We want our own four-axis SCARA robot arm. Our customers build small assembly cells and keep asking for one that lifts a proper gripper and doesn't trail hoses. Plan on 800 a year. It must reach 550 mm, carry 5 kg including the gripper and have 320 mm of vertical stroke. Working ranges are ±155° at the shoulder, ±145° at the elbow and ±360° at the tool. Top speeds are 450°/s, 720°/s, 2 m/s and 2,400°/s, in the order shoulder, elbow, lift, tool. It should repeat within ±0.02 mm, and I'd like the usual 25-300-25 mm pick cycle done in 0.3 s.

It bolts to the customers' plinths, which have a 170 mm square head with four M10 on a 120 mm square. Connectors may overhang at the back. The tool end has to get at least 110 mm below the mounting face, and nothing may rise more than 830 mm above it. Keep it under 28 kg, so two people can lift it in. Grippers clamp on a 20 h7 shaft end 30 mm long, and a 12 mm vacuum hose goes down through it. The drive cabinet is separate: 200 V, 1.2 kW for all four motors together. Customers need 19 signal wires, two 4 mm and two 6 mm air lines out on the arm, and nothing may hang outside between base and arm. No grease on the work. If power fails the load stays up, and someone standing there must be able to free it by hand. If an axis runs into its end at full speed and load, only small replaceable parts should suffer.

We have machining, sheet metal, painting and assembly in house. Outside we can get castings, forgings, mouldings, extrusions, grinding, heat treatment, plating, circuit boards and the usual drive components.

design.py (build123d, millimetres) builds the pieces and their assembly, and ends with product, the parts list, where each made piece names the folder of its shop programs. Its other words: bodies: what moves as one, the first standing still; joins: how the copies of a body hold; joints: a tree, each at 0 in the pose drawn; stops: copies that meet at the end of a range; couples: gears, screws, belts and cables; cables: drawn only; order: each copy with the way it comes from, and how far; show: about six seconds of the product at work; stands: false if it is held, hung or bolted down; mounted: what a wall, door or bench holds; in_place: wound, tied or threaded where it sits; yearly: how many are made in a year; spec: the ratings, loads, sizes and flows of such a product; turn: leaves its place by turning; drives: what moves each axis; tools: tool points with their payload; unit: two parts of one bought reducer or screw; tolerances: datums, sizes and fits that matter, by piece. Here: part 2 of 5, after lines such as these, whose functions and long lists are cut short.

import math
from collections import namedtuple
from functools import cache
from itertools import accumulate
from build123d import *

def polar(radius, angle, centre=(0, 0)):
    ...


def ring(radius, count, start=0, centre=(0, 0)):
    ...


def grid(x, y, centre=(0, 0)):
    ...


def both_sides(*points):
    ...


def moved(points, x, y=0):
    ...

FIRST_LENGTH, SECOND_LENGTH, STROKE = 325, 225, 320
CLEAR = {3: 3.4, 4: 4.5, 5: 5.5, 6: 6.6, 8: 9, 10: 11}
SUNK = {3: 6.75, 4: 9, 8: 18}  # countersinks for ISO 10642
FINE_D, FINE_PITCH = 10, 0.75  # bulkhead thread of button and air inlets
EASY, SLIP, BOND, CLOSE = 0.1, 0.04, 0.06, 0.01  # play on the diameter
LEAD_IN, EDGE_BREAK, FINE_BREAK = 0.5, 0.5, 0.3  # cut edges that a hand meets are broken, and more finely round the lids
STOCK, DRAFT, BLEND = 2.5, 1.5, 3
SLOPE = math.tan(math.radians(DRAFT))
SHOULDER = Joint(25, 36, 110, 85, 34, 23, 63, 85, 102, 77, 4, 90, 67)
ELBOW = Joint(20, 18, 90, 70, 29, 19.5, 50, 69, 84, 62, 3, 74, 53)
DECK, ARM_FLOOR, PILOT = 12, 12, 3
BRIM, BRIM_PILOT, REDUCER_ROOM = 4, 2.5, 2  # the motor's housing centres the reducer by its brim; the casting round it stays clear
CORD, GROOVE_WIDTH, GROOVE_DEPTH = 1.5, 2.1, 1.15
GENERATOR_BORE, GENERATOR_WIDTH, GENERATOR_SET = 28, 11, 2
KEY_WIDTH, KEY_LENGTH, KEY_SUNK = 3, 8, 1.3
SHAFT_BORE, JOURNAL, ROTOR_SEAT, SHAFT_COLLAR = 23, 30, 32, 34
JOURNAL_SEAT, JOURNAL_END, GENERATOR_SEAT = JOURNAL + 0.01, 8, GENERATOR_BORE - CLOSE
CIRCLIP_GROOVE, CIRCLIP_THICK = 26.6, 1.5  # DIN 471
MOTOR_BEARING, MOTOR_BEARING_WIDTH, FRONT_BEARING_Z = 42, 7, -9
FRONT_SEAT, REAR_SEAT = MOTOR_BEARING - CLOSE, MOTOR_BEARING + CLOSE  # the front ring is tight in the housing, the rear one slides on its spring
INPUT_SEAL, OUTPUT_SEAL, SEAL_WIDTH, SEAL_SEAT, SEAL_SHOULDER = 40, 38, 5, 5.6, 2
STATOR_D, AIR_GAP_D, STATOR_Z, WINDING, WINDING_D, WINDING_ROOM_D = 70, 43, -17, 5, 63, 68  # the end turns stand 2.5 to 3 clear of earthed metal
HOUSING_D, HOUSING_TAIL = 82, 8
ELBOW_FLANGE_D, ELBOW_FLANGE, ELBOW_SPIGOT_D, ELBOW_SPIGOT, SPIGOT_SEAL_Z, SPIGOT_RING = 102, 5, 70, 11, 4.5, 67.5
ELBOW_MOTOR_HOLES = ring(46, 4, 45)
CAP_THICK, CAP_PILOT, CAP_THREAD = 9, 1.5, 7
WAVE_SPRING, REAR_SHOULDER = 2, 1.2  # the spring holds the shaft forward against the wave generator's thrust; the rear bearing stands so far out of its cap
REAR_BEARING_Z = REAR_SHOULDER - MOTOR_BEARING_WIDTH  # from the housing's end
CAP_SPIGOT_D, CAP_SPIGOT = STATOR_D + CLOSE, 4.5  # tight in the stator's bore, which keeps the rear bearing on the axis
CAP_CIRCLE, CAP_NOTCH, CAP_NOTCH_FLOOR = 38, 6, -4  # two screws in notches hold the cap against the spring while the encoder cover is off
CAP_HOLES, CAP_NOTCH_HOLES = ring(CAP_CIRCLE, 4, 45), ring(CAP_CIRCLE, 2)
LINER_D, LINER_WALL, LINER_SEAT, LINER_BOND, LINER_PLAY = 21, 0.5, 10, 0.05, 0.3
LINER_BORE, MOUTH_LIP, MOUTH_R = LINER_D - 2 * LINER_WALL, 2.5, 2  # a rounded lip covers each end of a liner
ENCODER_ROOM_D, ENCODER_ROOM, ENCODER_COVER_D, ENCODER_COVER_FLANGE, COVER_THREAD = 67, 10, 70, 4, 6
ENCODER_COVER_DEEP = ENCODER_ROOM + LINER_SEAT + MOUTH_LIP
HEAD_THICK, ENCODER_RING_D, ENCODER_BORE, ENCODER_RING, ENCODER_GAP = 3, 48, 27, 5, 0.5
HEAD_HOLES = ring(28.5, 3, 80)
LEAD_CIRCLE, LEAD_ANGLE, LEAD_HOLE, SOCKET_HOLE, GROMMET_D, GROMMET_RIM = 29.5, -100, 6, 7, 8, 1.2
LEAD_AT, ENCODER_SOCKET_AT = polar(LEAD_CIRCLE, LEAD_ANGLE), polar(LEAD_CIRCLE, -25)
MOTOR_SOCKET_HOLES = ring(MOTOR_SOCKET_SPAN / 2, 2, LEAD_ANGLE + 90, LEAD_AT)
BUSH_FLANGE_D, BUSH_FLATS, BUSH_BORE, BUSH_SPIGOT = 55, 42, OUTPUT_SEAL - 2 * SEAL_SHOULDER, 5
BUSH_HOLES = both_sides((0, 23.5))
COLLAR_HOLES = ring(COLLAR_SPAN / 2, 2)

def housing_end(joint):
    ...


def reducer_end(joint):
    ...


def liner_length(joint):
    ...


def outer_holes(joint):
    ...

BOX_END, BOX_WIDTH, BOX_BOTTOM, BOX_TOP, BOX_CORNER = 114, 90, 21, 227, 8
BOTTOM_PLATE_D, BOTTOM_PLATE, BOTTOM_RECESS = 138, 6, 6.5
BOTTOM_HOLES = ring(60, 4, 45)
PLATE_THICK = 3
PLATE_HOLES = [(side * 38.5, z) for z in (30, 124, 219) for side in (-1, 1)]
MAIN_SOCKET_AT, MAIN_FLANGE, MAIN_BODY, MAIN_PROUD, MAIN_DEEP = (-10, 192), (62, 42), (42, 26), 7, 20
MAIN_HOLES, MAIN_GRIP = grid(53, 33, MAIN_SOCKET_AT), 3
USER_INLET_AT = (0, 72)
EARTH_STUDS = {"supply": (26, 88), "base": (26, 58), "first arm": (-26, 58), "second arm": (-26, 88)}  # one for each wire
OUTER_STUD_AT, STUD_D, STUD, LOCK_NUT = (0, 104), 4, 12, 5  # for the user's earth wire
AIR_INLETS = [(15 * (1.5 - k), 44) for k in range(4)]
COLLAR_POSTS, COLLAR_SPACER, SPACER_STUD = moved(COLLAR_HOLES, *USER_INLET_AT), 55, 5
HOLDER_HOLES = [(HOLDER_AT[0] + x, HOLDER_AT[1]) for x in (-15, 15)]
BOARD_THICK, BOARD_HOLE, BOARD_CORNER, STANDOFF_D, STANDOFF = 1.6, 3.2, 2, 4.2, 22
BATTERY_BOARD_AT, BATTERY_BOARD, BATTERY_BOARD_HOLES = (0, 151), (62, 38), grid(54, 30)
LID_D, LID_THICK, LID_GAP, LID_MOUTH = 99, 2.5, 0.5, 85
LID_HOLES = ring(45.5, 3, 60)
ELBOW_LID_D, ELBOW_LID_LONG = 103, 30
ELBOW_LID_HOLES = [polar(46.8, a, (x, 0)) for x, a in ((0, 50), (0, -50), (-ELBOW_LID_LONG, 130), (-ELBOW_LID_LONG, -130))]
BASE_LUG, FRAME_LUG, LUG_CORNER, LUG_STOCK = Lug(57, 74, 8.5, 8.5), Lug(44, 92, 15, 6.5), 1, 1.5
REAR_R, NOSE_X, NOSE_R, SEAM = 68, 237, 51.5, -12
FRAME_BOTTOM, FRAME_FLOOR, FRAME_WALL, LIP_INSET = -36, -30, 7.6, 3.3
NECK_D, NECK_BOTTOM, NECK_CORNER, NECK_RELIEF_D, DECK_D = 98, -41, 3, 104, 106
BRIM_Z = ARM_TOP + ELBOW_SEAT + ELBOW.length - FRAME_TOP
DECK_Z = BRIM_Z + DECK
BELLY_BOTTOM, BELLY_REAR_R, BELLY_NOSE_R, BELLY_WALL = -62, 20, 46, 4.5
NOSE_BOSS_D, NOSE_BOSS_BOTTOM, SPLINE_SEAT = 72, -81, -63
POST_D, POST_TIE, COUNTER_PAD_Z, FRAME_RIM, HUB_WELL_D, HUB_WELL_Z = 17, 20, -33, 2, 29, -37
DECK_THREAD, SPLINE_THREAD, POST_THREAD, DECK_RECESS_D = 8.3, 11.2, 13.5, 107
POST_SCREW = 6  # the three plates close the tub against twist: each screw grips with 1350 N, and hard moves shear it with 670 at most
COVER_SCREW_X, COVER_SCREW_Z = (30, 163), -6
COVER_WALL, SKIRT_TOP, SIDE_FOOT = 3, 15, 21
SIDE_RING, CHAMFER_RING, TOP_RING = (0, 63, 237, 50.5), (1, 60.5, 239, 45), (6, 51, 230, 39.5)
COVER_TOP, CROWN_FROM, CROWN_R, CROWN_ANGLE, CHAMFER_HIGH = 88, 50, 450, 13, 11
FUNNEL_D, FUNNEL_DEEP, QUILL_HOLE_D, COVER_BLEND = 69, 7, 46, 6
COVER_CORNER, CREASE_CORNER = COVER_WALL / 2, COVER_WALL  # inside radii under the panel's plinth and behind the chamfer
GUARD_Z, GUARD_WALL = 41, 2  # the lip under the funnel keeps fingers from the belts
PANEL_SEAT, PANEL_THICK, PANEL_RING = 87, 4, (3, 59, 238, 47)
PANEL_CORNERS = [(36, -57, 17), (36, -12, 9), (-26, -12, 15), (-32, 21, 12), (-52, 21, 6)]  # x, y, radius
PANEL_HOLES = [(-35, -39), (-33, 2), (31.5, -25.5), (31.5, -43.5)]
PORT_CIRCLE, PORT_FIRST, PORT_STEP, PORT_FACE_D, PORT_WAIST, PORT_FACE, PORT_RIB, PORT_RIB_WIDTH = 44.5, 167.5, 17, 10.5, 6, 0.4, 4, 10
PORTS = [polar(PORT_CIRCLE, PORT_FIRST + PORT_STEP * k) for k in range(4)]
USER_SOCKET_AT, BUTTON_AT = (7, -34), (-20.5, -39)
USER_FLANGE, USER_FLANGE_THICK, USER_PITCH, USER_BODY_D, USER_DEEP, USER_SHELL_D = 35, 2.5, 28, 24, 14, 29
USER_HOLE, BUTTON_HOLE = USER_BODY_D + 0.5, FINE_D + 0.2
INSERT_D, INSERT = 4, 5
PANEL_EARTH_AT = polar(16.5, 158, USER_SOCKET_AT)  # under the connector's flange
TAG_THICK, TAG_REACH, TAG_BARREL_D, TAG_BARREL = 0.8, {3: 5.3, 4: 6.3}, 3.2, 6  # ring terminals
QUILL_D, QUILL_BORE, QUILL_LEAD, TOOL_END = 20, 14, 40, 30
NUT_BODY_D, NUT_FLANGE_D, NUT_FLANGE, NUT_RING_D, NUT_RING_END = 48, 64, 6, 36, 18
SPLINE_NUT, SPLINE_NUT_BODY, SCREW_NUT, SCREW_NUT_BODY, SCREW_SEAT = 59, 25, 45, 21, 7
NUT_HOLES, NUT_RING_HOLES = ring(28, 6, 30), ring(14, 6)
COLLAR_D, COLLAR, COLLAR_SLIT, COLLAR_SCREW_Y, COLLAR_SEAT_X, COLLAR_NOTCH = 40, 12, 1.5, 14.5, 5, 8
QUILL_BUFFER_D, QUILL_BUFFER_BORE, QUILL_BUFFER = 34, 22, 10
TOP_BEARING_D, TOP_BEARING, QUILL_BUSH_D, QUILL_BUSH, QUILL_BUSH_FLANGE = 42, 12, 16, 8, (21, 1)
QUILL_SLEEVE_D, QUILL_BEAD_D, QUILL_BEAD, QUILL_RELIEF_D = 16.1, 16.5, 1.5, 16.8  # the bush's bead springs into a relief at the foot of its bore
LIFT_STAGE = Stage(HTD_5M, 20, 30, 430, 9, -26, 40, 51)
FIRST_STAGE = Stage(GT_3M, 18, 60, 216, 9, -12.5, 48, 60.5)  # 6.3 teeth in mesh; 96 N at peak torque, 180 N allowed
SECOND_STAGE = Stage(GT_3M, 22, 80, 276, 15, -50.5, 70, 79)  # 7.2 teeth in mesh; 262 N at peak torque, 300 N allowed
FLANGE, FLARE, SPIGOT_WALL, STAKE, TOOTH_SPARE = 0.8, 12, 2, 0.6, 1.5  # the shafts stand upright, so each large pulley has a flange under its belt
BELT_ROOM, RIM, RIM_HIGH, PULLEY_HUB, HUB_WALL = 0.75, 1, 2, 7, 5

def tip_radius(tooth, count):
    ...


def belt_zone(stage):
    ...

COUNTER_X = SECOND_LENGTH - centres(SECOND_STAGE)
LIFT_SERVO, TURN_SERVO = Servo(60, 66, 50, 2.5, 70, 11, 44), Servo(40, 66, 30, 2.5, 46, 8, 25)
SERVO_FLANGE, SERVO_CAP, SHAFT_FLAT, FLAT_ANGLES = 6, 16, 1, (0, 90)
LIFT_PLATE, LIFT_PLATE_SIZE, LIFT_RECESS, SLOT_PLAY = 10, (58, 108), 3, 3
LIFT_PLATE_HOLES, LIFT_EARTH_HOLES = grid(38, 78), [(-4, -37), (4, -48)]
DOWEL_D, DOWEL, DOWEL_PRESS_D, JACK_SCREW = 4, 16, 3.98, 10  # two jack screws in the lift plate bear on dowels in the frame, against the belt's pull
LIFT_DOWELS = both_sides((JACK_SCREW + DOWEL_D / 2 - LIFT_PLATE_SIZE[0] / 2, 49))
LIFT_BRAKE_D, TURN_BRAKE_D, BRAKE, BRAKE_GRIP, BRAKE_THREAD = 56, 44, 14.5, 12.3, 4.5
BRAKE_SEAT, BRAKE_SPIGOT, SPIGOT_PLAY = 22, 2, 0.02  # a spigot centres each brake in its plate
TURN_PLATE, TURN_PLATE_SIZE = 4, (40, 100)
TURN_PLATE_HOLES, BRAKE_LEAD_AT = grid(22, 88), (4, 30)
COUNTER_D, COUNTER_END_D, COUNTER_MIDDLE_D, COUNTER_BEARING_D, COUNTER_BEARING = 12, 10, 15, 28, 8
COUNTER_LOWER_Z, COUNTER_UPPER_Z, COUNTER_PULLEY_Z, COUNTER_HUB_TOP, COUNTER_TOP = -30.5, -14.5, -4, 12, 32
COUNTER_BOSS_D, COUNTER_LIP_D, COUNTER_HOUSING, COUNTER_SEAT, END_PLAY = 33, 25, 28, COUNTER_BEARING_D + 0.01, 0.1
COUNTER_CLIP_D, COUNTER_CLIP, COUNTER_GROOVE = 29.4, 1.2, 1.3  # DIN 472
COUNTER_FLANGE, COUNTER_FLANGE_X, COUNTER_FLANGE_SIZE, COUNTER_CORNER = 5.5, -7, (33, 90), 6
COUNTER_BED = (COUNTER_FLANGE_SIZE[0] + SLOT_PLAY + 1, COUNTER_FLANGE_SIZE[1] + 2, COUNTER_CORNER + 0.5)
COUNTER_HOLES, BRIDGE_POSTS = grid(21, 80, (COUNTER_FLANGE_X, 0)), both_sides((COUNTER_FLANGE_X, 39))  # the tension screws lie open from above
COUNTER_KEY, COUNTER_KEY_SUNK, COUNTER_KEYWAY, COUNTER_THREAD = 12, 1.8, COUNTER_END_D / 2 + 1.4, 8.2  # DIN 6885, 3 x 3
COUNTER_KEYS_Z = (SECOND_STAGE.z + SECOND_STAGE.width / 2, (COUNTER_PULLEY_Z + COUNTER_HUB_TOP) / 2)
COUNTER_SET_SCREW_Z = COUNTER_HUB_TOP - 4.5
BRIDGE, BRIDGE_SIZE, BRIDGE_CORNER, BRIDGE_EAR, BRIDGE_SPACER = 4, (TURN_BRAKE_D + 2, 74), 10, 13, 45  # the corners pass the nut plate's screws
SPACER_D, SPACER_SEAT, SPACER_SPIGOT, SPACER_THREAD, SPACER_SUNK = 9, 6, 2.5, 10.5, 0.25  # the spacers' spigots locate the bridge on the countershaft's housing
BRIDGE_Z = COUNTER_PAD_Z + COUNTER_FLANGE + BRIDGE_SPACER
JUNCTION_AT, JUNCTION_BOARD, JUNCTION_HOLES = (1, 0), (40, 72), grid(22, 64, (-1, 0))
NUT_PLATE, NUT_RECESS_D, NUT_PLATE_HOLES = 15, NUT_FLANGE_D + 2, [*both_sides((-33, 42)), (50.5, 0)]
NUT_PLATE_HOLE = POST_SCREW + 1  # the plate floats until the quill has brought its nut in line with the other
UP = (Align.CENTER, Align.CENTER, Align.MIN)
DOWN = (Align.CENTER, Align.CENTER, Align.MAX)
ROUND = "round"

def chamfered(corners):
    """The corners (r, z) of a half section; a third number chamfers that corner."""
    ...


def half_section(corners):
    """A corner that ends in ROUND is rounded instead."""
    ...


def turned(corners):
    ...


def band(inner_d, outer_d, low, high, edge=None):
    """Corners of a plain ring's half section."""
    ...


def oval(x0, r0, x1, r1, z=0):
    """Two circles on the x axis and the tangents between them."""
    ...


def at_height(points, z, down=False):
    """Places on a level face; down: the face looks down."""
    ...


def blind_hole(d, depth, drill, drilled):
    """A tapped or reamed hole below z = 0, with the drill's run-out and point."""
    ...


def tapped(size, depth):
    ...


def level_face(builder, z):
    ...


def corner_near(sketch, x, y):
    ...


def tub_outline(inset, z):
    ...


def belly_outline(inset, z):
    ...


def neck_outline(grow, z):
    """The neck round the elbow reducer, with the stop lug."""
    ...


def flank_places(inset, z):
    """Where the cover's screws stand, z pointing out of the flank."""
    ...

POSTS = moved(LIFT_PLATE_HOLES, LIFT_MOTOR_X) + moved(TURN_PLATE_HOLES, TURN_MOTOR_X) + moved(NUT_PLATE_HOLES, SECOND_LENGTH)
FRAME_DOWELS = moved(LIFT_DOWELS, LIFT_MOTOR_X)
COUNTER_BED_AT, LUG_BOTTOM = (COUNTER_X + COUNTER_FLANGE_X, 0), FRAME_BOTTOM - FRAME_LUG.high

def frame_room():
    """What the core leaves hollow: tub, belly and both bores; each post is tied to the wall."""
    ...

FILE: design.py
@cache
def frame_outside():
    with BuildPart() as frame:
        loft([tub_outline(0, SEAM), tub_outline(SLOPE * (SEAM - FRAME_BOTTOM), FRAME_BOTTOM)], ruled=True)
        fillet(frame.faces().sort_by(Axis.Z)[0].edges(), 3)
        loft([tub_outline(0, SEAM), tub_outline(LIP_INSET - 1.6, FRAME_RIM)], ruled=True)
        loft([belly_outline(0, FRAME_BOTTOM + 1), belly_outline(SLOPE * (FRAME_BOTTOM - BELLY_BOTTOM), BELLY_BOTTOM)], ruled=True)
        fillet(frame.faces().sort_by(Axis.Z)[0].edges(), 4)
        with Locations((SECOND_LENGTH, 0, BELLY_BOTTOM + 1)):
            Cone(NOSE_BOSS_D / 2 - 1, NOSE_BOSS_D / 2, BELLY_BOTTOM + 1 - NOSE_BOSS_BOTTOM + STOCK, align=DOWN)
        fillet(level_face(frame, BELLY_BOTTOM).inner_wires()[0].edges(), BLEND)
        extrude(neck_outline(2, FRAME_BOTTOM + 1), LUG_BOTTOM - LUG_STOCK - FRAME_BOTTOM - 1, taper=3)
        with BuildSketch(Plane.XY.offset(FRAME_BOTTOM + 1)), Locations(COUNTER_BED_AT):  # saddle under the countershaft's bed
            RectangleRounded(COUNTER_BED[0] + 6, COUNTER_BED[1] + 3, COUNTER_CORNER + 2)
        extrude(amount=NECK_BOTTOM - FRAME_BOTTOM - 1, taper=10)
        fillet([e for wire in level_face(frame, FRAME_BOTTOM).inner_wires() for e in wire.edges()], 2)
    return frame.part


def make_frame():
    with BuildPart() as frame:
        add(frame_outside())
        add(frame_room(), mode=Mode.SUBTRACT)
        split(bisect_by=Plane.XY, keep=Keep.BOTTOM)
        split(bisect_by=Plane.XY.offset(NOSE_BOSS_BOTTOM), keep=Keep.TOP)
        chamfer(level_face(frame, NOSE_BOSS_BOTTOM).outer_wire().edges(), EDGE_BREAK)
        # Rebate for the cover
        extrude(tub_outline(-2, SEAM) - tub_outline(LIP_INSET, SEAM), -SEAM, mode=Mode.SUBTRACT)
        with Locations(*flank_places(LIP_INSET, COVER_SCREW_Z)):
            Cylinder(1.5, FRAME_WALL, align=DOWN, mode=Mode.SUBTRACT)
        # Elbow: motor seat above, neck, lug and reducer seat below
        room = (ELBOW.outer + REDUCER_ROOM) / 2
        revolve(half_section([(0, DECK_Z + 5), (DECK_RECESS_D / 2, DECK_Z + 5), (DECK_RECESS_D / 2, DECK_Z), (ELBOW_SPIGOT_D / 2, DECK_Z, 1), (ELBOW_SPIGOT_D / 2, BRIM_Z),
                              (room, BRIM_Z), (room, NECK_BOTTOM), (NECK_RELIEF_D / 2, NECK_BOTTOM), (NECK_RELIEF_D / 2, LUG_BOTTOM), (FRAME_LUG.outer + 5, LUG_BOTTOM),
                              (FRAME_LUG.outer + 5, LUG_BOTTOM - 5), (0, LUG_BOTTOM - 5)]), Axis.Z, mode=Mode.SUBTRACT)
        extrude(neck_outline(5, LUG_BOTTOM) - neck_outline(0, LUG_BOTTOM), FRAME_LUG.high, mode=Mode.SUBTRACT)
        with Locations(*at_height(outer_holes(ELBOW), BRIM_Z)):
            Cylinder(1.5, DECK, align=UP, mode=Mode.SUBTRACT)
        with Locations(*at_height(ELBOW_MOTOR_HOLES, DECK_Z)):
            add(tapped(5, DECK_THREAD), mode=Mode.SUBTRACT)
        # Spline nut's seat
        with BuildSketch(Plane.XZ), Locations((SECOND_LENGTH, 0)):
            Polygon(*chamfered([(0, NOSE_BOSS_BOTTOM), (NUT_BODY_D / 2, NOSE_BOSS_BOTTOM), (NUT_BODY_D / 2, SPLINE_SEAT, LEAD_IN), (NUT_RECESS_D / 2, SPLINE_SEAT),
                                (NUT_RECESS_D / 2, FRAME_BOTTOM), (0, FRAME_BOTTOM)]), align=None)
        revolve(axis=Axis((SECOND_LENGTH, 0, 0), (0, 0, 1)), mode=Mode.SUBTRACT)
        with Locations(*at_height(moved(NUT_HOLES, SECOND_LENGTH), SPLINE_SEAT)):
            add(tapped(4, SPLINE_THREAD), mode=Mode.SUBTRACT)
        # Countershaft's bed, and the posts of the three plates
        with BuildSketch(Plane.XY.offset(COUNTER_PAD_Z)), Locations(COUNTER_BED_AT):
            RectangleRounded(*COUNTER_BED)
        extrude(amount=-COUNTER_PAD_Z, mode=Mode.SUBTRACT)
        with Locations(*at_height(moved(COUNTER_HOLES, COUNTER_X), COUNTER_PAD_Z)):
            Cylinder(2, 12, align=DOWN, mode=Mode.SUBTRACT)
        with Locations(*POSTS):
            add(tapped(POST_SCREW, POST_THREAD), mode=Mode.SUBTRACT)
        with Locations(*FRAME_DOWELS):
            add(blind_hole(DOWEL_PRESS_D, DOWEL / 2, DOWEL_D - 0.2, DOWEL / 2 + 1), mode=Mode.SUBTRACT)
    return frame.part


# ---------------------------------------------------------------- Cover: moulded ABS, drawn upward


def crown(x):
    """Height of the cover's top: level at the elbow, then an arc, then a straight fall to the nose."""
    run, arc = max(x - CROWN_FROM, 0), CROWN_R * math.sin(math.radians(CROWN_ANGLE))
    return COVER_TOP - CROWN_R + math.sqrt(CROWN_R ** 2 - min(run, arc) ** 2) - max(run - arc, 0) * math.tan(math.radians(CROWN_ANGLE))


def crease(sizes, inset, height):
    """A closed crease round the cover; height gives its z at each x."""
    x0, r0, x1, r1 = sizes[0], sizes[1] - inset, sizes[2], sizes[3] - inset
    angle = 90 - math.degrees(math.asin((r0 - r1) / (x1 - x0)))
    steps = [k / 16 for k in range(17)]
    rear = [polar(r0, angle + t * (360 - 2 * angle), (x0, 0)) for t in steps]
    nose = [polar(r1, angle * (2 * t - 1), (x1, 0)) for t in steps]
    flanks = [[(a[0] + t * (b[0] - a[0]), a[1] + t * (b[1] - a[1])) for t in steps] for a, b in ((rear[-1], nose[0]), (nose[-1], rear[0]))]
    return Wire([Edge.make_spline([Vector(x, y, height(x)) for x, y in run], parameters=steps) for run in (rear, flanks[0], nose, flanks[1])])


def panel_outline(inset, z):
    with BuildSketch(Plane.XY.offset(z)) as outline:
        Polygon(*[c[:2] for c in PANEL_CORNERS[1:4]], (-70, PANEL_CORNERS[4][1]), (-70, -70), (PANEL_CORNERS[0][0], -70), align=None)
        add(oval(*PANEL_RING), mode=Mode.INTERSECT)
        for x, y, radius in PANEL_CORNERS:
            fillet(corner_near(outline, x, y), radius)
        if inset:
            offset(amount=-inset)
    return outline.sketch


def port_slot(width, z):
    with BuildSketch(Plane.XY.offset(z)) as slot:
        with BuildLine():
            arc = CenterArc((0, 0), PORT_CIRCLE, PORT_FIRST, 3 * PORT_STEP)
        SlotArc(arc, width)
    return slot.sketch


def funnel_rim(d, drop):
    slant = Plane((SECOND_LENGTH, 0, crown(SECOND_LENGTH) - drop), (math.cos(math.radians(CROWN_ANGLE)), 0, -math.sin(math.radians(CROWN_ANGLE))),
                  (math.sin(math.radians(CROWN_ANGLE)), 0, math.cos(math.radians(CROWN_ANGLE))))
    with BuildSketch(slant) as rim:
        Circle(d / 2)
    return rim.sketch


@cache
def cover_body(wall):
    """The cover as a solid; with a wall, the room inside it, which reaches below the seam."""
    skirt, mitre, low = (0, REAR_R, NOSE_X, NOSE_R), 0.42 * wall, SEAM - bool(wall)
    over = tuple(t + (t - c) / 4 for t, c in zip(TOP_RING, CHAMFER_RING))
    creases = [crease(skirt, wall, lambda x: low), crease(skirt, wall + 0.4, lambda x: SKIRT_TOP - mitre), crease(SIDE_RING, wall, lambda x: SIDE_FOOT - mitre),
               crease(CHAMFER_RING, wall, lambda x: crown(x) - CHAMFER_HIGH - mitre - max(x - NOSE_X, 0) / 8),
               crease(over, wall, lambda x: crown(x) + CHAMFER_HIGH / 4 - mitre), crease(over, wall + 1, lambda x: COVER_TOP + 10)]
    arc_end, far = CROWN_FROM + CROWN_R * math.sin(math.radians(CROWN_ANGLE)), NOSE_X + NOSE_R + 5
    flare = (FUNNEL_D - QUILL_HOLE_D) / FUNNEL_DEEP
    with BuildPart() as cover:
        add(Solid.make_loft(creases, ruled=True))
        if wall:
            fillet([cover.edges().sort_by_distance(edge @ 0.5)[0] for edge in creases[3].edges()], CREASE_CORNER)
        with BuildSketch(Plane.XZ):
            with BuildLine():
                ThreePointArc(*[(x, crown(x) - wall) for x in (CROWN_FROM, (CROWN_FROM + arc_end) / 2, arc_end)])
                Polyline((arc_end, crown(arc_end) - wall), (far, crown(far) - wall), (far, COVER_TOP + 20), (-far, COVER_TOP + 20), (-far, COVER_TOP - wall), (CROWN_FROM, COVER_TOP - wall))
            make_face()
        extrude(amount=REAR_R, both=True, mode=Mode.SUBTRACT)
        rim = [e for e in cover.edges() if e.geom_type != GeomType.LINE and all(abs((e @ t).Z - crown((e @ t).X) + wall) < 0.05 for t in (0, 0.5, 1))]
        fillet(rim, COVER_BLEND - wall)
        loft([funnel_rim(FUNNEL_D + flare, 1.15 * wall - 1), funnel_rim(QUILL_HOLE_D - flare, 1.15 * wall + FUNNEL_DEEP + 1)], ruled=True, mode=Mode.SUBTRACT)
        # Plinth of the user panel, and the step that the panel sits in
        plinth = extrude(panel_outline(0.5 + wall, PANEL_SEAT - wall), -45, taper=-1, mode=Mode.PRIVATE)
        add(plinth.fillet(COVER_CORNER, plinth.faces().sort_by(Axis.Z)[-1].edges()) if wall else plinth)
        if not wall:
            extrude(panel_outline(-0.6, PANEL_SEAT), 3, mode=Mode.SUBTRACT)
    return cover.part


@cache
def cover_bosses():
    with BuildPart() as bosses:
        with Locations(*at_height(PANEL_HOLES, PANEL_SEAT - 1.5)):
            Cone(INSERT_D - 0.2, INSERT_D, INSERT, align=DOWN)
        with Locations((SECOND_LENGTH, 0, GUARD_Z)):
            Cone(QUILL_HOLE_D / 2 + GUARD_WALL - 0.3, QUILL_HOLE_D / 2 + GUARD_WALL + 0.3, 25, align=UP)
        add(cover_body(0), mode=Mode.INTERSECT)
    return bosses.part


@cache
def cover_windows():
    """Openings for quill, connector, earth screw, button, air ports and inserts."""
    with BuildPart() as windows:
        with Locations((SECOND_LENGTH, 0, crown(SECOND_LENGTH) - 25)):
            Cone(QUILL_HOLE_D / 2 - 0.4, QUILL_HOLE_D / 2 + 0.3, 35, align=UP)
        with BuildSketch(Plane.XY.offset(PANEL_SEAT + 1)):
            add(port_slot(PORT_RIB_WIDTH + 2, 0))
            with Locations(USER_SOCKET_AT):
                Circle(USER_BODY_D / 2 + 1.5)
            with Locations(BUTTON_AT):
                Circle(9)
        extrude(amount=-INSERT - 3.5, taper=DRAFT)
        with Locations((*polar(2, 90, PANEL_EARTH_AT), PANEL_SEAT + 1)):
            Cone(TAG_REACH[3] + 1, TAG_REACH[3] + 1.2, INSERT + 3.5, align=DOWN)
        with Locations(*at_height(PANEL_HOLES, PANEL_SEAT + 1)):
            Cylinder(INSERT_D / 2, INSERT + 3.5, align=DOWN)
    return windows.part


@cache
def cover_moulding():
    with BuildPart() as cover:
        add(cover_body(0))
        add(cover_body(COVER_WALL), mode=Mode.SUBTRACT)
        add(cover_bosses())
        add(cover_windows(), mode=Mode.SUBTRACT)
    return cover.part


def make_cover():
    with BuildPart() as cover:
        add(cover_moulding())
        with Locations(*flank_places(0, COVER_SCREW_Z)):
            CounterSinkHole(CLEAR[3] / 2, SUNK[3] / 2, COVER_WALL + 2, 90)
    return cover.part


def make_user_panel():
    with BuildPart() as panel:
        extrude(panel_outline(0, 0), PANEL_THICK)
        chamfer(panel.faces().sort_by(Axis.Z)[-1].edges(), LEAD_IN)
        extrude(port_slot(PORT_RIB_WIDTH, 0), -PORT_RIB)
        extrude(port_slot(PORT_WAIST, PANEL_THICK), -PORT_FACE, mode=Mode.SUBTRACT)
        with Locations(*at_height(PORTS, PANEL_THICK)):
            CounterBoreHole(2.5, PORT_FACE_D / 2, PORT_FACE)
        with Locations(*PANEL_HOLES):
            Hole(CLEAR[3] / 2)
        with Locations(BUTTON_AT):
            Hole(BUTTON_HOLE / 2)
        with Locations(USER_SOCKET_AT):
            Hole(USER_HOLE / 2)
        with Locations(*grid(USER_PITCH, USER_PITCH, USER_SOCKET_AT), PANEL_EARTH_AT):
            Hole(1.5)
    return panel.part


# ---------------------------------------------------------------- Lids and plates


def make_shoulder_lid():
    with BuildPart() as lid:
        with BuildSketch():
            Circle(LID_D / 2)
            with Locations(*LID_HOLES):
                Circle(CLEAR[3] / 2, mode=Mode.SUBTRACT)
        extrude(amount=LID_THICK)
    return lid.part


def make_elbow_lid():
    with BuildPart() as lid:
        with BuildSketch():
            with Locations((-ELBOW_LID_LONG / 2, 0)):
                SlotCenterToCenter(ELBOW_LID_LONG, ELBOW_LID_D)
            with Locations(*ELBOW_LID_HOLES):
                Circle(CLEAR[3] / 2, mode=Mode.SUBTRACT)
        extrude(amount=LID_THICK)
    return lid.part


def make_bottom_plate():
    with BuildPart() as plate:
        Cylinder(BOTTOM_PLATE_D / 2, BOTTOM_PLATE, align=UP)
        with Locations(*at_height(BOTTOM_HOLES, 0, down=True)):
            CounterSinkHole(CLEAR[4] / 2, SUNK[4] / 2, counter_sink_angle=90)
    return plate.part


PLATE_TAPS = MAIN_HOLES + grid(USER_PITCH, USER_PITCH, USER_INLET_AT) + HOLDER_HOLES + COLLAR_POSTS
STUD_HOLES = [*EARTH_STUDS.values(), OUTER_STUD_AT]


def make_connector_plate():
    """z = 0 is its inner face"""
    with BuildPart() as plate:
        with BuildSketch():
            with Locations((0, (BOX_BOTTOM + BOX_TOP) / 2)):
                RectangleRounded(BOX_WIDTH - 2, BOX_TOP - BOX_BOTTOM - 2, BOX_CORNER - 2)
            with Locations(MAIN_SOCKET_AT):
                RectangleRounded(MAIN_BODY[0] + 1, MAIN_BODY[1] + 1, 3, mode=Mode.SUBTRACT)
            for places, d in (([USER_INLET_AT], USER_HOLE), (AIR_INLETS, FINE_D + 0.4),
                              (moved(BATTERY_BOARD_HOLES, *BATTERY_BOARD_AT), STANDOFF_D), (PLATE_TAPS, 3), (STUD_HOLES, STUD_D)):
                with Locations(*places):
                    Circle(d / 2, mode=Mode.SUBTRACT)
        extrude(amount=PLATE_THICK)
        with Locations(*at_height(PLATE_HOLES, PLATE_THICK)):
            CounterSinkHole(CLEAR[3] / 2, SUNK[3] / 2, counter_sink_angle=90)
    return plate.part


def board(size, holes):
    with BuildPart() as card:
        with BuildSketch():
            RectangleRounded(*size, BOARD_CORNER)
            with Locations(*holes):
                Circle(BOARD_HOLE / 2, mode=Mode.SUBTRACT)
        extrude(amount=BOARD_THICK)
    return card.part


def make_battery_board():
    return board(BATTERY_BOARD, BATTERY_BOARD_HOLES)

def make_junction_board():
    return board(JUNCTION_BOARD, JUNCTION_HOLES)


# ---------------------------------------------------------------- Hollow motors of shoulder and elbow


def housing_section(joint):
    end, body, web, front = housing_end(joint), HOUSING_D / 2, FRONT_BEARING_Z + MOTOR_BEARING_WIDTH, DECK + BRIM_PILOT
    seal, coil, pilot = INPUT_SEAL / 2, WINDING_ROOM_D / 2, (joint.brim_bore - CLOSE) / 2
    bore = [(seal, front, LEAD_IN), (seal, 0), (seal - SEAL_SHOULDER, 0), (seal - SEAL_SHOULDER, web), (FRONT_SEAT / 2, web), (FRONT_SEAT / 2, FRONT_BEARING_Z, LEAD_IN),
            (coil, FRONT_BEARING_Z), (coil, STATOR_Z), (STATOR_D / 2, STATOR_Z), (STATOR_D / 2, end, LEAD_IN), (body, end, LEAD_IN)]
    if joint is SHOULDER:
        flange = (joint.outer - EASY) / 2
        outside = [(body, 0), (flange, 0, LEAD_IN), (flange, DECK, LEAD_IN), (pilot, DECK)]
    else:
        spigot, low, high = (ELBOW_SPIGOT_D - SLIP) / 2, SPIGOT_SEAL_Z - GROOVE_WIDTH / 2, SPIGOT_SEAL_Z + GROOVE_WIDTH / 2
        outside = [(body, -ELBOW_FLANGE), (ELBOW_FLANGE_D / 2, -ELBOW_FLANGE, LEAD_IN), (ELBOW_FLANGE_D / 2, 0, LEAD_IN), (spigot, 0), (spigot, low),
                   (spigot - GROOVE_DEPTH, low), (spigot - GROOVE_DEPTH, high), (spigot, high), (spigot, ELBOW_SPIGOT - 1), (pilot, ELBOW_SPIGOT)]
    return bore + outside + [(pilot, front, LEAD_IN)]


def motor_housing(joint, flange_holes, size):
    with BuildPart() as housing:
        revolve(half_section(housing_section(joint)), Axis.Z)
        with Locations(*flange_holes):
            Cylinder(CLEAR[size] / 2, 2 * DECK, mode=Mode.SUBTRACT)
        with Locations(*at_height(CAP_HOLES + CAP_NOTCH_HOLES, housing_end(joint), down=True)):
            add(tapped(3, CAP_THREAD), mode=Mode.SUBTRACT)
    return housing.part


def make_shoulder_motor_housing():
    return motor_housing(SHOULDER, outer_holes(SHOULDER), 4)


def make_elbow_motor_housing():
    return motor_housing(ELBOW, ELBOW_MOTOR_HOLES, 5)


def generator_z(joint):
    return reducer_end(joint) - GENERATOR_SET - GENERATOR_WIDTH


def shaft_section(joint, stock=0):
    """stock is left on what is ground."""
    end, front, seat = housing_end(joint), reducer_end(joint) + SEAL_WIDTH + 1.5, generator_z(joint)
    step, clip, encoder = end - CAP_THICK - HEAD_THICK - ENCODER_GAP, seat + GENERATOR_WIDTH, (ENCODER_BORE - SLIP) / 2
    journal, relief, rotor, hub = JOURNAL_SEAT / 2 + stock, JOURNAL / 2 - 0.1, (ROTOR_SEAT - BOND) / 2 + stock, GENERATOR_SEAT / 2 + stock
    return [(SHAFT_BORE / 2, step - ENCODER_RING, 0.3), (encoder, step - ENCODER_RING, LEAD_IN), (encoder, step), (journal, step, LEAD_IN + stock), (journal, end + REAR_SHOULDER),
            (rotor, end + REAR_SHOULDER, 0.3), (rotor, STATOR_Z), (SHAFT_COLLAR / 2, STATOR_Z),
            (SHAFT_COLLAR / 2, FRONT_BEARING_Z), (journal, FRONT_BEARING_Z), (journal, JOURNAL_END - 1), (relief, JOURNAL_END), (relief, seat), (hub, seat),
            (hub, clip), (CIRCLIP_GROOVE / 2, clip), (CIRCLIP_GROOVE / 2, clip + CIRCLIP_THICK + 0.1), (hub, clip + CIRCLIP_THICK + 0.1), (hub, front, LEAD_IN + stock),
            (SHAFT_BORE / 2, front, 0.3)]


def rotor_shaft(joint):
    with BuildPart() as shaft:
        revolve(half_section(shaft_section(joint)), Axis.Z)
        with BuildSketch(Plane.YZ.offset(GENERATOR_BORE / 2 - KEY_SUNK)), Locations((0, generator_z(joint) + GENERATOR_WIDTH / 2)):
            SlotOverall(KEY_LENGTH, KEY_WIDTH, rotation=90)
        extrude(amount=KEY_WIDTH, mode=Mode.SUBTRACT)
    return shaft.part


def make_shoulder_rotor_shaft():
    return rotor_shaft(SHOULDER)


def make_elbow_rotor_shaft():
    return rotor_shaft(ELBOW)


def end_cap_section():
    """z = 0 lies on the housing's end."""
    seat, spigot, coil, rear = REAR_BEARING_Z - WAVE_SPRING, CAP_SPIGOT_D / 2, WINDING_ROOM_D / 2, (ENCODER_ROOM_D - SLIP) / 2
    return [(REAR_SEAT / 2, 0, LEAD_IN), (coil, 0), (coil, CAP_SPIGOT), (spigot, CAP_SPIGOT, 0.3), (spigot, 0), (HOUSING_D / 2, 0, LEAD_IN),
            (HOUSING_D / 2, CAP_PILOT - CAP_THICK, LEAD_IN), (rear, CAP_PILOT - CAP_THICK), (rear, -CAP_THICK, 0.3), (JOURNAL / 2 + 2.5, -CAP_THICK), (JOURNAL / 2 + 2.5, seat), (REAR_SEAT / 2, seat)]


def make_motor_end_cap():
    with BuildPart() as cap:
        revolve(half_section(end_cap_section()), Axis.Z)
        with BuildSketch(Plane.XY.offset(CAP_NOTCH_FLOOR)), PolarLocations(CAP_CIRCLE + CAP_NOTCH / 2, len(CAP_NOTCH_HOLES)):
            SlotCenterToCenter(CAP_NOTCH, CAP_NOTCH)
        extrude(amount=-CAP_THICK, mode=Mode.SUBTRACT)
        with Locations(*CAP_HOLES, *CAP_NOTCH_HOLES):
            Hole(CLEAR[3] / 2)
        with Locations(LEAD_AT):
            Hole(LEAD_HOLE / 2)
        with Locations(*HEAD_HOLES):
            Hole(1.5)
    return cap.part


def encoder_cover_section():
    """z = 0 lies on the end cap's rim."""
    floor, bottom, seat = -CAP_PILOT - ENCODER_ROOM, -CAP_PILOT - ENCODER_COVER_DEEP, (LINER_D + LINER_BOND) / 2
    return [(ENCODER_ROOM_D / 2, 0, 0.3), (HOUSING_D / 2, 0, LEAD_IN), (HOUSING_D / 2, -ENCODER_COVER_FLANGE, LEAD_IN), (ENCODER_COVER_D / 2, -ENCODER_COVER_FLANGE),
            (ENCODER_COVER_D / 2, bottom, LEAD_IN), (LINER_BORE / 2, bottom, MOUTH_R, ROUND), (LINER_BORE / 2, floor - LINER_SEAT), (seat, floor - LINER_SEAT),
            (seat, floor, LEAD_IN), (ENCODER_ROOM_D / 2, floor)]


def make_encoder_cover():
    bottom = -CAP_PILOT - ENCODER_COVER_DEEP
    with BuildPart() as cover:
        revolve(half_section(encoder_cover_section()), Axis.Z)
        with Locations(*CAP_HOLES):
            Hole(CLEAR[3] / 2)
        with Locations(*at_height([LEAD_AT], bottom, down=True)):
            CounterBoreHole(LEAD_HOLE / 2, GROMMET_D / 2, GROMMET_RIM)
        with Locations(ENCODER_SOCKET_AT):
            Hole(SOCKET_HOLE / 2)
        with Locations(*at_height(COLLAR_HOLES + MOTOR_SOCKET_HOLES, bottom, down=True)):
            add(tapped(3, COVER_THREAD), mode=Mode.SUBTRACT)
    return cover.part


def make_shoulder_liner():
    return turned(band(LINER_BORE, LINER_D, 0, liner_length(SHOULDER)))


def make_elbow_liner():
    return turned(band(LINER_BORE, LINER_D, 0, liner_length(ELBOW)))


def liner_bush_section():
    bore, spigot = (LINER_D + LINER_PLAY) / 2, (BUSH_BORE - EASY) / 2
    return [(bore, -BUSH_SPIGOT, LEAD_IN), (spigot, -BUSH_SPIGOT, LEAD_IN), (spigot, 0), (BUSH_FLANGE_D / 2, 0), (BUSH_FLANGE_D / 2, MOUTH_LIP, LEAD_IN),
            (LINER_BORE / 2, MOUTH_LIP, MOUTH_R, ROUND), (LINER_BORE / 2, 0), (bore, 0)]


def make_liner_bush():
    with BuildPart() as bush:
        revolve(half_section(liner_bush_section()), Axis.Z)
        Box(BUSH_FLATS, 2 * BUSH_FLANGE_D, BUSH_FLANGE_D, mode=Mode.INTERSECT)
        with Locations(*BUSH_HOLES):
            Hole(CLEAR[3] / 2)
    return bush.part


# ---------------------------------------------------------------- Belt drives and quill fittings; z as in the frame


def toothed(tooth, count):
    """Section of pulley bar: round grooves that open over rounded tips."""
    tip = tip_radius(tooth, count)
    with BuildSketch() as wheel:
        Circle(tip)
        with PolarLocations(tip - tooth.depth + tooth.root, count):
            Circle(tooth.root, mode=Mode.SUBTRACT)
        fillet(wheel.vertices().filter_by(lambda v: math.hypot(v.X, v.Y) > tip - 0.01), tooth.tip)
    return wheel.sketch


def large_pulley(section, stage):
    """Turned from pulley bar."""
    low, high = min(z for _, z, *_ in section), max(z for _, z, *_ in section)
    with BuildPart() as wheel:
        extrude(Pos(0, 0, low) * toothed(stage.tooth, stage.large), high - low)
        revolve(half_section(section), Axis.Z, mode=Mode.INTERSECT)
    return wheel.part


def tooth_zone(stage):
    return belt_zone(stage)[0], stage.z + stage.width + TOOTH_SPARE


def pulley_rim(stage, staked):
    """Corners of a large pulley's half section, from the end of its flange's spigot over the teeth. That end is rolled over the flange."""
    (low, high), over = tooth_zone(stage), tip_radius(stage.tooth, stage.large) + LEAD_IN / 2
    spigot, under = stage.spigot / 2, low - FLANGE
    inner, lip = spigot - SPIGOT_WALL, spigot + STAKE
    end = under - STAKE * (1 if staked else round((lip ** 2 - inner ** 2) / (spigot ** 2 - inner ** 2), 1))
    return [(inner, end), *([(lip, end), (lip, under), (spigot, under)] if staked else [(spigot, end)]), (spigot, low), (over, low), (over, high, 1.5 * LEAD_IN)]


def counter_pulley_section(staked=True):
    """It reaches down over the countershaft's housing, so that its belt pulls on the upper bearing."""
    (low, high), bore, recess, hub = tooth_zone(FIRST_STAGE), COUNTER_END_D / 2, COUNTER_BOSS_D / 2 + 1, COUNTER_END_D / 2 + HUB_WALL
    return [(bore, COUNTER_PULLEY_Z, LEAD_IN), (recess, COUNTER_PULLEY_Z), (recess, low, LEAD_IN), (FIRST_STAGE.spigot / 2 - SPIGOT_WALL, low), *pulley_rim(FIRST_STAGE, staked),
            (recess + HUB_WALL, high), (recess + HUB_WALL, -1, LEAD_IN), (hub, -1), (hub, COUNTER_HUB_TOP, LEAD_IN), (bore, COUNTER_HUB_TOP, 0.3)]


def make_countershaft_pulley(staked=True):
    with BuildPart() as wheel:
        add(large_pulley(counter_pulley_section(staked), FIRST_STAGE))
        Box(COUNTER_KEYWAY, KEY_WIDTH, 40, align=(Align.MIN, Align.CENTER, Align.CENTER), mode=Mode.SUBTRACT)
        with Locations(set_screw_places(COUNTER_SET_SCREW_Z)[1]):
            Cylinder(1.5, COUNTER_BOSS_D, align=UP, mode=Mode.SUBTRACT)
    return wheel.part


def countershaft_section():
    """Both pulleys and both bearings stop on shoulders."""
    (low, high), end, journal, middle = belt_zone(SECOND_STAGE), (COUNTER_END_D - 0.02) / 2, (COUNTER_D + CLOSE) / 2, COUNTER_MIDDLE_D / 2
    bottom, shoulder, lower = low - RIM + LEAD_IN, high + RIM, COUNTER_LOWER_Z + COUNTER_BEARING
    return [(0, bottom), (end, bottom, LEAD_IN), (end, shoulder), (journal, shoulder, 0.3), (journal, lower), (middle, lower), (middle, COUNTER_UPPER_Z),
            (journal, COUNTER_UPPER_Z), (journal, COUNTER_PULLEY_Z, 0.3), (end, COUNTER_PULLEY_Z), (end, COUNTER_TOP, LEAD_IN), (0, COUNTER_TOP)]


def make_countershaft():
    """The two flats on its upper end carry the brake's disc."""
    section = countershaft_section()
    with BuildPart() as shaft:
        revolve(half_section(section), Axis.Z)
        with BuildSketch(Plane.YZ.offset(COUNTER_END_D / 2 - COUNTER_KEY_SUNK)), Locations(*[(0, z) for z in COUNTER_KEYS_Z]):
            SlotOverall(COUNTER_KEY, KEY_WIDTH, rotation=90)
        extrude(amount=KEY_WIDTH, mode=Mode.SUBTRACT)
        with Locations(*[Rot(0, 0, angle) * Pos(COUNTER_END_D / 2 - SHAFT_FLAT, 0, BRIDGE_Z) for angle in FLAT_ANGLES]):
            Box(5, COUNTER_END_D, COUNTER_TOP, align=(Align.MIN, Align.CENTER, Align.MIN), mode=Mode.SUBTRACT)
        with Locations(*at_height([(0, 0)], section[0][1], down=True)):
            add(tapped(4, COUNTER_THREAD), mode=Mode.SUBTRACT)
    return shaft.part


def counter_flange_outline():
    with BuildSketch() as outline:
        with Locations((COUNTER_FLANGE_X, 0)):
            RectangleRounded(*COUNTER_FLANGE_SIZE, COUNTER_CORNER)
        Circle(COUNTER_BOSS_D / 2)
        for x, y in both_sides((COUNTER_FLANGE_X + COUNTER_FLANGE_SIZE[0] / 2, COUNTER_BOSS_D / 2)):
            fillet(corner_near(outline, x, y), COUNTER_CORNER + 1)
    return outline.sketch


COUNTER_CLIP_Z, COUNTER_LIP_Z = COUNTER_LOWER_Z - COUNTER_PAD_Z, COUNTER_UPPER_Z + COUNTER_BEARING + END_PLAY - COUNTER_PAD_Z


def make_countershaft_housing():
    """z = 0 is its bed. The bearings lie between its lip and a circlip."""
    bore, groove = COUNTER_SEAT / 2, COUNTER_CLIP_Z - COUNTER_GROOVE
    with BuildPart() as housing:
        with BuildSketch():
            add(counter_flange_outline())
            with Locations(*COUNTER_HOLES):
                SlotCenterToCenter(SLOT_PLAY, CLEAR[4], mode=Mode.SUBTRACT)
        extrude(amount=COUNTER_FLANGE)
        with Locations(*at_height(BRIDGE_POSTS, 0, down=True)):
            CounterSinkHole(SPACER_SEAT / 2, SUNK[4] / 2 + SPACER_SUNK, counter_sink_angle=90)
        Cylinder(COUNTER_BOSS_D / 2, COUNTER_HOUSING, rotation=(0, 0, 180), align=UP)
        revolve(half_section([(0, 0), (bore + 0.3, 0), (bore, 0.3), (bore, groove), (COUNTER_CLIP_D / 2, groove), (COUNTER_CLIP_D / 2, COUNTER_CLIP_Z), (bore, COUNTER_CLIP_Z),
                              (bore, COUNTER_LIP_Z), (COUNTER_LIP_D / 2, COUNTER_LIP_Z), (COUNTER_LIP_D / 2, COUNTER_HOUSING), (0, COUNTER_HOUSING)]), Axis.Z, mode=Mode.SUBTRACT)
    return housing.part


def bridge_spacer_section():
    body, spigot, low, high = SPACER_D / 2, (SPACER_SEAT - SPIGOT_PLAY) / 2, -SPACER_SPIGOT, BRIDGE_SPACER + SPACER_SPIGOT
    return [(0, low), (spigot, low, 0.3), (spigot, 0), (body, 0), (body, BRIDGE_SPACER), (spigot, BRIDGE_SPACER), (spigot, high, 0.3), (0, high)]


def make_bridge_spacer():
    with BuildPart() as spacer:
        revolve(half_section(bridge_spacer_section()), Axis.Z)
        with Locations(*at_height([(0, 0)], -SPACER_SPIGOT, down=True), (0, 0, BRIDGE_SPACER + SPACER_SPIGOT)):
            add(tapped(4, SPACER_THREAD), mode=Mode.SUBTRACT)
    return spacer.part


def brake_holes(d):
    return ring(d / 2 - 3, 3, 180)


def make_brake_bridge():
    """It stands on the countershaft's housing and carries the turn brake and the junction board."""
    with BuildPart() as bridge:
        with BuildSketch():
            RectangleRounded(*BRIDGE_SIZE, BRIDGE_CORNER)
            with Locations((COUNTER_FLANGE_X, 0)):
                SlotCenterToCenter(math.dist(*BRIDGE_POSTS), BRIDGE_EAR, rotation=90)
            for places, d in (([(0, 0)], BRAKE_SEAT), (BRIDGE_POSTS, SPACER_SEAT), (brake_holes(TURN_BRAKE_D), 3), (moved(JUNCTION_HOLES, *JUNCTION_AT), STANDOFF_D)):
                with Locations(*places):
                    Circle(d / 2, mode=Mode.SUBTRACT)
        extrude(amount=BRIDGE)
    return bridge.part


SPLINE_WEB = (SPLINE_SEAT + NUT_RING_END, SPLINE_SEAT + NUT_RING_END + 5)
SCREW_WEB = (SCREW_SEAT - NUT_RING_END - 10, SCREW_SEAT - NUT_RING_END)


def spline_pulley_section(staked=True):
    (low, high), bore, recess = tooth_zone(SECOND_STAGE), QUILL_D / 2 + 0.5, NUT_RING_D / 2
    return [(recess, low, LEAD_IN), (SECOND_STAGE.spigot / 2 - SPIGOT_WALL, low), *pulley_rim(SECOND_STAGE, staked), (recess, high), (recess, SPLINE_WEB[1]), (bore, SPLINE_WEB[1]),
            (bore, SPLINE_WEB[0]), (recess, SPLINE_WEB[0])]


def screw_pulley_section(staked=True):
    high, bore, recess, top = tooth_zone(LIFT_STAGE)[1], QUILL_D / 2 + 0.5, NUT_RING_D / 2, SCREW_WEB[1] + 4
    return [*pulley_rim(LIFT_STAGE, staked), (recess + 2.5, high), (recess + 2.5, top, LEAD_IN), (recess, top, LEAD_IN), (recess, SCREW_WEB[1]), (bore, SCREW_WEB[1]),
            (bore, SCREW_WEB[0]), (recess, SCREW_WEB[0])]


def nut_pulley(section, stage):
    with BuildPart() as wheel:
        add(large_pulley(section, stage))
        with Locations(*NUT_RING_HOLES):
            Cylinder(CLEAR[4] / 2, 120, mode=Mode.SUBTRACT)
    return wheel.part


def make_spline_nut_pulley(staked=True):
    return nut_pulley(spline_pulley_section(staked), SECOND_STAGE)


def make_screw_nut_pulley(staked=True):
    return nut_pulley(screw_pulley_section(staked), LIFT_STAGE)


def set_screw_places(z, radius=0):
    """Over both flats of a shaft, z pointing outward."""
    return [Rot(0, 0, angle) * Pos(radius, 0, z) * Rot(0, 90, 0) for angle in FLAT_ANGLES]


def servo_holes(servo):
    return ring(servo.circle / 2, 4, 45)


JACK_PLACES = [Location((-LIFT_PLATE_SIZE[0] / 2, y, LIFT_PLATE / 2), (0, -90, 0)) for _, y in LIFT_DOWELS]


def make_lift_motor_plate():
    with BuildPart() as plate:
        with BuildSketch():
            RectangleRounded(*LIFT_PLATE_SIZE, 3)
            Circle(BRAKE_SEAT / 2, mode=Mode.SUBTRACT)
            for places, size in ((LIFT_PLATE_HOLES, POST_SCREW), (LIFT_DOWELS, DOWEL_D)):
                with Locations(*places):
                    SlotCenterToCenter(SLOT_PLAY, CLEAR[size], mode=Mode.SUBTRACT)
            with Locations(*servo_holes(LIFT_SERVO), *LIFT_EARTH_HOLES):
                Circle(2, mode=Mode.SUBTRACT)
        extrude(amount=LIFT_PLATE)
        with Locations(*JACK_PLACES):
            Cylinder(2, JACK_SCREW, align=DOWN, mode=Mode.SUBTRACT)
        with Locations(*at_height(brake_holes(LIFT_BRAKE_D), 0, down=True)):
            add(tapped(3, BRAKE_THREAD), mode=Mode.SUBTRACT)
        with Locations((0, 0, LIFT_PLATE)):
            Cylinder(LIFT_SERVO.spigot_d / 2, LIFT_RECESS, align=DOWN, mode=Mode.SUBTRACT)
    return plate.part


def make_turn_motor_plate():
    with BuildPart() as plate:
        with BuildSketch():
            RectangleRounded(*TURN_PLATE_SIZE, 3)
            with Locations(*TURN_PLATE_HOLES):
                SlotCenterToCenter(SLOT_PLAY, CLEAR[POST_SCREW], mode=Mode.SUBTRACT)
            for places, d in (([(0, 0)], TURN_SERVO.spigot_d + 0.6), (servo_holes(TURN_SERVO), 4), ([BRAKE_LEAD_AT], LEAD_HOLE)):
                with Locations(*places):
                    Circle(d / 2, mode=Mode.SUBTRACT)
        extrude(amount=TURN_PLATE)
    return plate.part


NUT_PLATE_CORNERS = [(-40, -48.5), (-15, -48), (57, -18), (57, 18), (-15, 48), (-40, 48.5)]


def nut_plate_outline():
    with BuildSketch() as outline:
        Polygon(*NUT_PLATE_CORNERS, align=None)
        fillet(outline.vertices(), 4)
    return outline.sketch


def make_nut_plate():
    with BuildPart() as plate:
        with BuildSketch():
            add(nut_plate_outline())
            Circle(NUT_BODY_D / 2, mode=Mode.SUBTRACT)
            for places, d in ((NUT_PLATE_HOLES, NUT_PLATE_HOLE), (NUT_HOLES, 4)):
                with Locations(*places):
                    Circle(d / 2, mode=Mode.SUBTRACT)
        extrude(amount=NUT_PLATE)
        revolve(half_section([(0, 0), (NUT_RECESS_D / 2, 0), (NUT_RECESS_D / 2, SCREW_SEAT), (NUT_BODY_D / 2 + LEAD_IN, SCREW_SEAT),
                              (NUT_BODY_D / 2, SCREW_SEAT + LEAD_IN), (0, SCREW_SEAT + LEAD_IN)]), Axis.Z, mode=Mode.SUBTRACT)
    return plate.part


def collar_section():
    bore = QUILL_D / 2 + 0.01
    return [(bore, 0, 0.3), (COLLAR_D / 2, 0, LEAD_IN), (COLLAR_D / 2, COLLAR, LEAD_IN), (bore, COLLAR, 0.3)]


def make_stop_collar():
    with BuildPart() as collar:
        revolve(half_section(collar_section()), Axis.Z)
        Box(COLLAR_SLIT, COLLAR_D, 2 * COLLAR_D, align=(Align.CENTER, Align.MIN, Align.CENTER), mode=Mode.SUBTRACT)
        with Locations(Plane.YZ), Locations((COLLAR_SCREW_Y, COLLAR / 2)):
            Cylinder(2, COLLAR_D, align=DOWN, mode=Mode.SUBTRACT)
            Cylinder(CLEAR[4] / 2, COLLAR_D, align=UP, mode=Mode.SUBTRACT)
        with BuildSketch(Plane.YZ.offset(COLLAR_SEAT_X)), Locations((COLLAR_SCREW_Y + COLLAR_D / 4, COLLAR / 2)):
            SlotCenterToCenter(COLLAR_D / 2, COLLAR_NOTCH)
        extrude(amount=COLLAR_D, mode=Mode.SUBTRACT)
    return collar.part


def quill_bush_section(sleeve=QUILL_SLEEVE_D):
    bore, bead, (flange, thick) = QUILL_BORE / 2, QUILL_BEAD_D / 2, QUILL_BUSH_FLANGE
    behind = [(sleeve / 2, QUILL_BEAD - QUILL_BUSH)] if sleeve < QUILL_BEAD_D else []
    return [(bore, -QUILL_BUSH), (bead - 0.5, -QUILL_BUSH), (bead, 1.2 - QUILL_BUSH), (bead, QUILL_BEAD - QUILL_BUSH), *behind, (sleeve / 2, 0),
            (flange / 2, 0), (flange / 2, thick), (bore, thick, LEAD_IN)]


def make_quill_bush():
    return turned(quill_bush_section())


def make_quill_buffer():
    return turned(band(QUILL_BUFFER_BORE, QUILL_BUFFER_D, 0, QUILL_BUFFER))


# ---------------------------------------------------------------- Bought: fasteners, bearings and seals

HEADS = {3: (5.5, 2.5), 4: (7, 3), 5: (8.5, 4), 6: (10, 5), 8: (13, 6)}  # ISO 4762: head and key


def screw(head, size, length, key, socket):
    """A screw from its head's half section; the shank points to -z."""
    tip, top = min(0.12 * size, 0.6), max(z for _, z, *_ in head)
    with BuildPart() as piece:
        revolve(half_section([(0, -length), (size / 2, -length, tip), *head, (0, top)]), Axis.Z)
        with BuildSketch(Plane.XY.offset(top)):
            RegularPolygon(key / 2, 6, major_radius=False)
        extrude(amount=-socket, mode=Mode.SUBTRACT)
    return piece.part


@cache
def make_cap_screw(size, length):
    head, key = HEADS[size]
    return screw([(size / 2, 0), (head / 2, 0), (head / 2, size, size / 10)], size, length, key, 0.55 * size)


@cache
def make_low_screw(size, length):
    """Cap screw with a low head, DIN 7984."""
    head, key = HEADS[size]
    return screw([(size / 2, 0), (head / 2, 0), (head / 2, 0.7 * size, size / 10)], size, length, key - 0.5, 0.55 * size)


@cache
def make_button_screw(size, length):
    return screw([(size / 2, 0), (0.95 * size, 0), (0.95 * size, 0.08 * size), (0.86 * size, 0.22 * size), (0.65 * size, 0.42 * size), (0.4 * size, 0.55 * size)],
                 size, length, 0.6 * size, 0.35 * size)


@cache
def make_countersunk_screw(size, length):
    return screw([(size / 2, -0.62 * size), (1.12 * size, 0)], size, length, 0.62 * size, 0.44 * size)


@cache
def make_set_screw(size, length):
    return screw([(size / 2, 0)], size, length, size / 2, size / 2)


@cache
def make_washer_screw(size, length):
    """Socket screw with a captive washer; the length counts from under the washer."""
    (head, key), washer, thick = HEADS[size], {3: 7, 4: 9, 6: 12}[size], {3: 0.5, 4: 0.8, 6: 1.6}[size]
    crown = [(head / 2, thick + 1), (head / 2 - 0.5, thick + 1.8), (head / 2 - 1.2, thick + 2.2)] if size == 3 else [(head / 2, thick + size, 0.4)]
    return screw([(size / 2, 0), (washer / 2, 0), (washer / 2, thick), (head / 2, thick), *crown], size, length, key - 0.5 * (size == 3), size / 2)


@cache
def make_cross_screw(size, length):
    """Pan head with a cross recess and a captive washer."""
    washer, thick, top = 7 * size / 3, 0.5, 0.9 * size
    with BuildPart() as piece:
        revolve(half_section([(0, -length), (size / 2, -length, 0.12 * size), (size / 2, 0), (washer / 2, 0), (washer / 2, thick), (0.92 * size, thick),
                              (0.92 * size, top, 0.55 * size, ROUND), (0, top)]), Axis.Z)
        with BuildSketch(Plane.XY.offset(top)), PolarLocations(0, 2, angular_range=180):
            Rectangle(size, 0.25 * size)
        extrude(amount=-0.5 * size, mode=Mode.SUBTRACT)
    return piece.part


@cache
def make_spacer(size, length):
    """Hexagon spacer: a stud below z = 0, a tapped hole in its top."""
    with BuildPart() as spacer:
        with BuildSketch():
            RegularPolygon(HEADS[size][0] / 2, 6, major_radius=False, rotation=30)
        extrude(amount=length)
        revolve(half_section([(0, 0), (0, -SPACER_STUD), (size / 2, -SPACER_STUD, 0.12 * size), (size / 2, 0)]), Axis.Z)
        with Locations((0, 0, length)):
            Cylinder(size / 2, 2 * SPACER_STUD, align=DOWN, mode=Mode.SUBTRACT)
    return spacer.part


def hex_nut(size, flats, high):
    with BuildPart() as nut:
        with BuildSketch():
            RegularPolygon(flats / 2, 6, major_radius=False)
            Circle(size / 2, mode=Mode.SUBTRACT)
        extrude(amount=high)
    return nut.part


def bearing_rings(bore, outside, width, land):
    """Inner ring with its raceway, and outer ring with balls and shields; land is the inner ring's outside."""
    a, b, rim = land / 2 + 0.05, outside / 2, outside / 2 - (outside - bore) / 10
    middle = (a + rim) / 2
    face = [(a, 0.3), (middle - 0.3, 0.3), (middle, 0.15), (rim - 0.9, 0.15), (rim - 0.7, 0.6), (rim, 0.6), (rim, 0), (b, 0, 0.3)]
    inner, groove = band(bore, land, 0, width, 0.3), [(0, width / 2 - 1.5), (-0.7, width / 2), (0, width / 2 + 1.5)]
    return (turned(inner[:2] + [(land / 2 + r, z) for r, z in groove] + inner[2:]),
            turned(face + [(r, width - z, *c) for r, z, *c in reversed(face)] + [(a + r, z) for r, z in reversed(groove)]))


@cache
def make_o_ring(bore):
    with BuildPart() as seal:
        Torus((bore + CORD) / 2, CORD / 2)
    return seal.part


def make_lip_seal(bore, outside):
    a, b = bore / 2, outside / 2
    return turned([(a + 1, 0), (b, 0), (b, SEAL_WIDTH, 0.3), (b - 1.2, SEAL_WIDTH), (b - 1.2, 1.2), (a + 2, 1.2), (a + 2, SEAL_WIDTH - 1), (a + 0.6, SEAL_WIDTH - 1),
                   (a, SEAL_WIDTH - 1.7), (a, SEAL_WIDTH - 2), (a + 1, 1.2)])


def make_circlip(inner_d, outer_d, thick):
    with BuildPart() as clip:
        revolve(half_section(band(inner_d, outer_d, 0, thick)), Axis.Z, 335)
    return clip.part


def make_key(length, high):
    """It lies along z with its bottom at x = 0."""
    with BuildPart() as key:
        with BuildSketch(Plane.YZ):
            SlotOverall(length, KEY_WIDTH, rotation=90)
        extrude(amount=high)
    return key.part


# ---------------------------------------------------------------- Bought: reducers, motor kits and encoders


def race(radius, z, half):
    """The V of a crossed roller bearing, from below to above."""
    return [(radius, z - half), (radius + half, z), (radius, z + half)]


def make_flexspline(joint):
    cup, bore, seal = joint.cup / 2, joint.brim_bore / 2, (joint.brim_seal + CORD) / 2
    low, high = seal - GROOVE_WIDTH / 2, seal + GROOVE_WIDTH / 2
    with BuildPart() as hat:
        revolve(half_section([(bore, 0, LEAD_IN), (low, 0), (low, GROOVE_DEPTH), (high, GROOVE_DEPTH), (high, 0), ((joint.outer - SLIP) / 2, 0, LEAD_IN), ((joint.outer - SLIP) / 2, BRIM),
                              (cup - 0.3, BRIM), (cup - 0.3, joint.length - 13), (cup, joint.length - 13), (cup, joint.length - 2), (cup - 1, joint.length - 2),
                              (cup - 1, BRIM - 0.7), (bore, BRIM - 0.7)]), Axis.Z)
        with Locations(*outer_holes(joint)):
            Hole(CLEAR[joint.screw] / 2)
    return hat.part


def make_output_ring(joint):
    """Outer ring of the crossed roller bearing."""
    bore = joint.inner / 2 + 0.05
    with BuildPart() as outer:
        revolve(half_section([(bore, BRIM), ((joint.outer - SLIP) / 2, BRIM), ((joint.outer - SLIP) / 2, joint.ring, LEAD_IN), (bore, joint.ring),
                              *reversed(race(bore, (joint.ring + BRIM) / 2, 3.5))]), Axis.Z)
        with Locations(*outer_holes(joint)):
            Hole(CLEAR[joint.screw] / 2)
    return outer.part
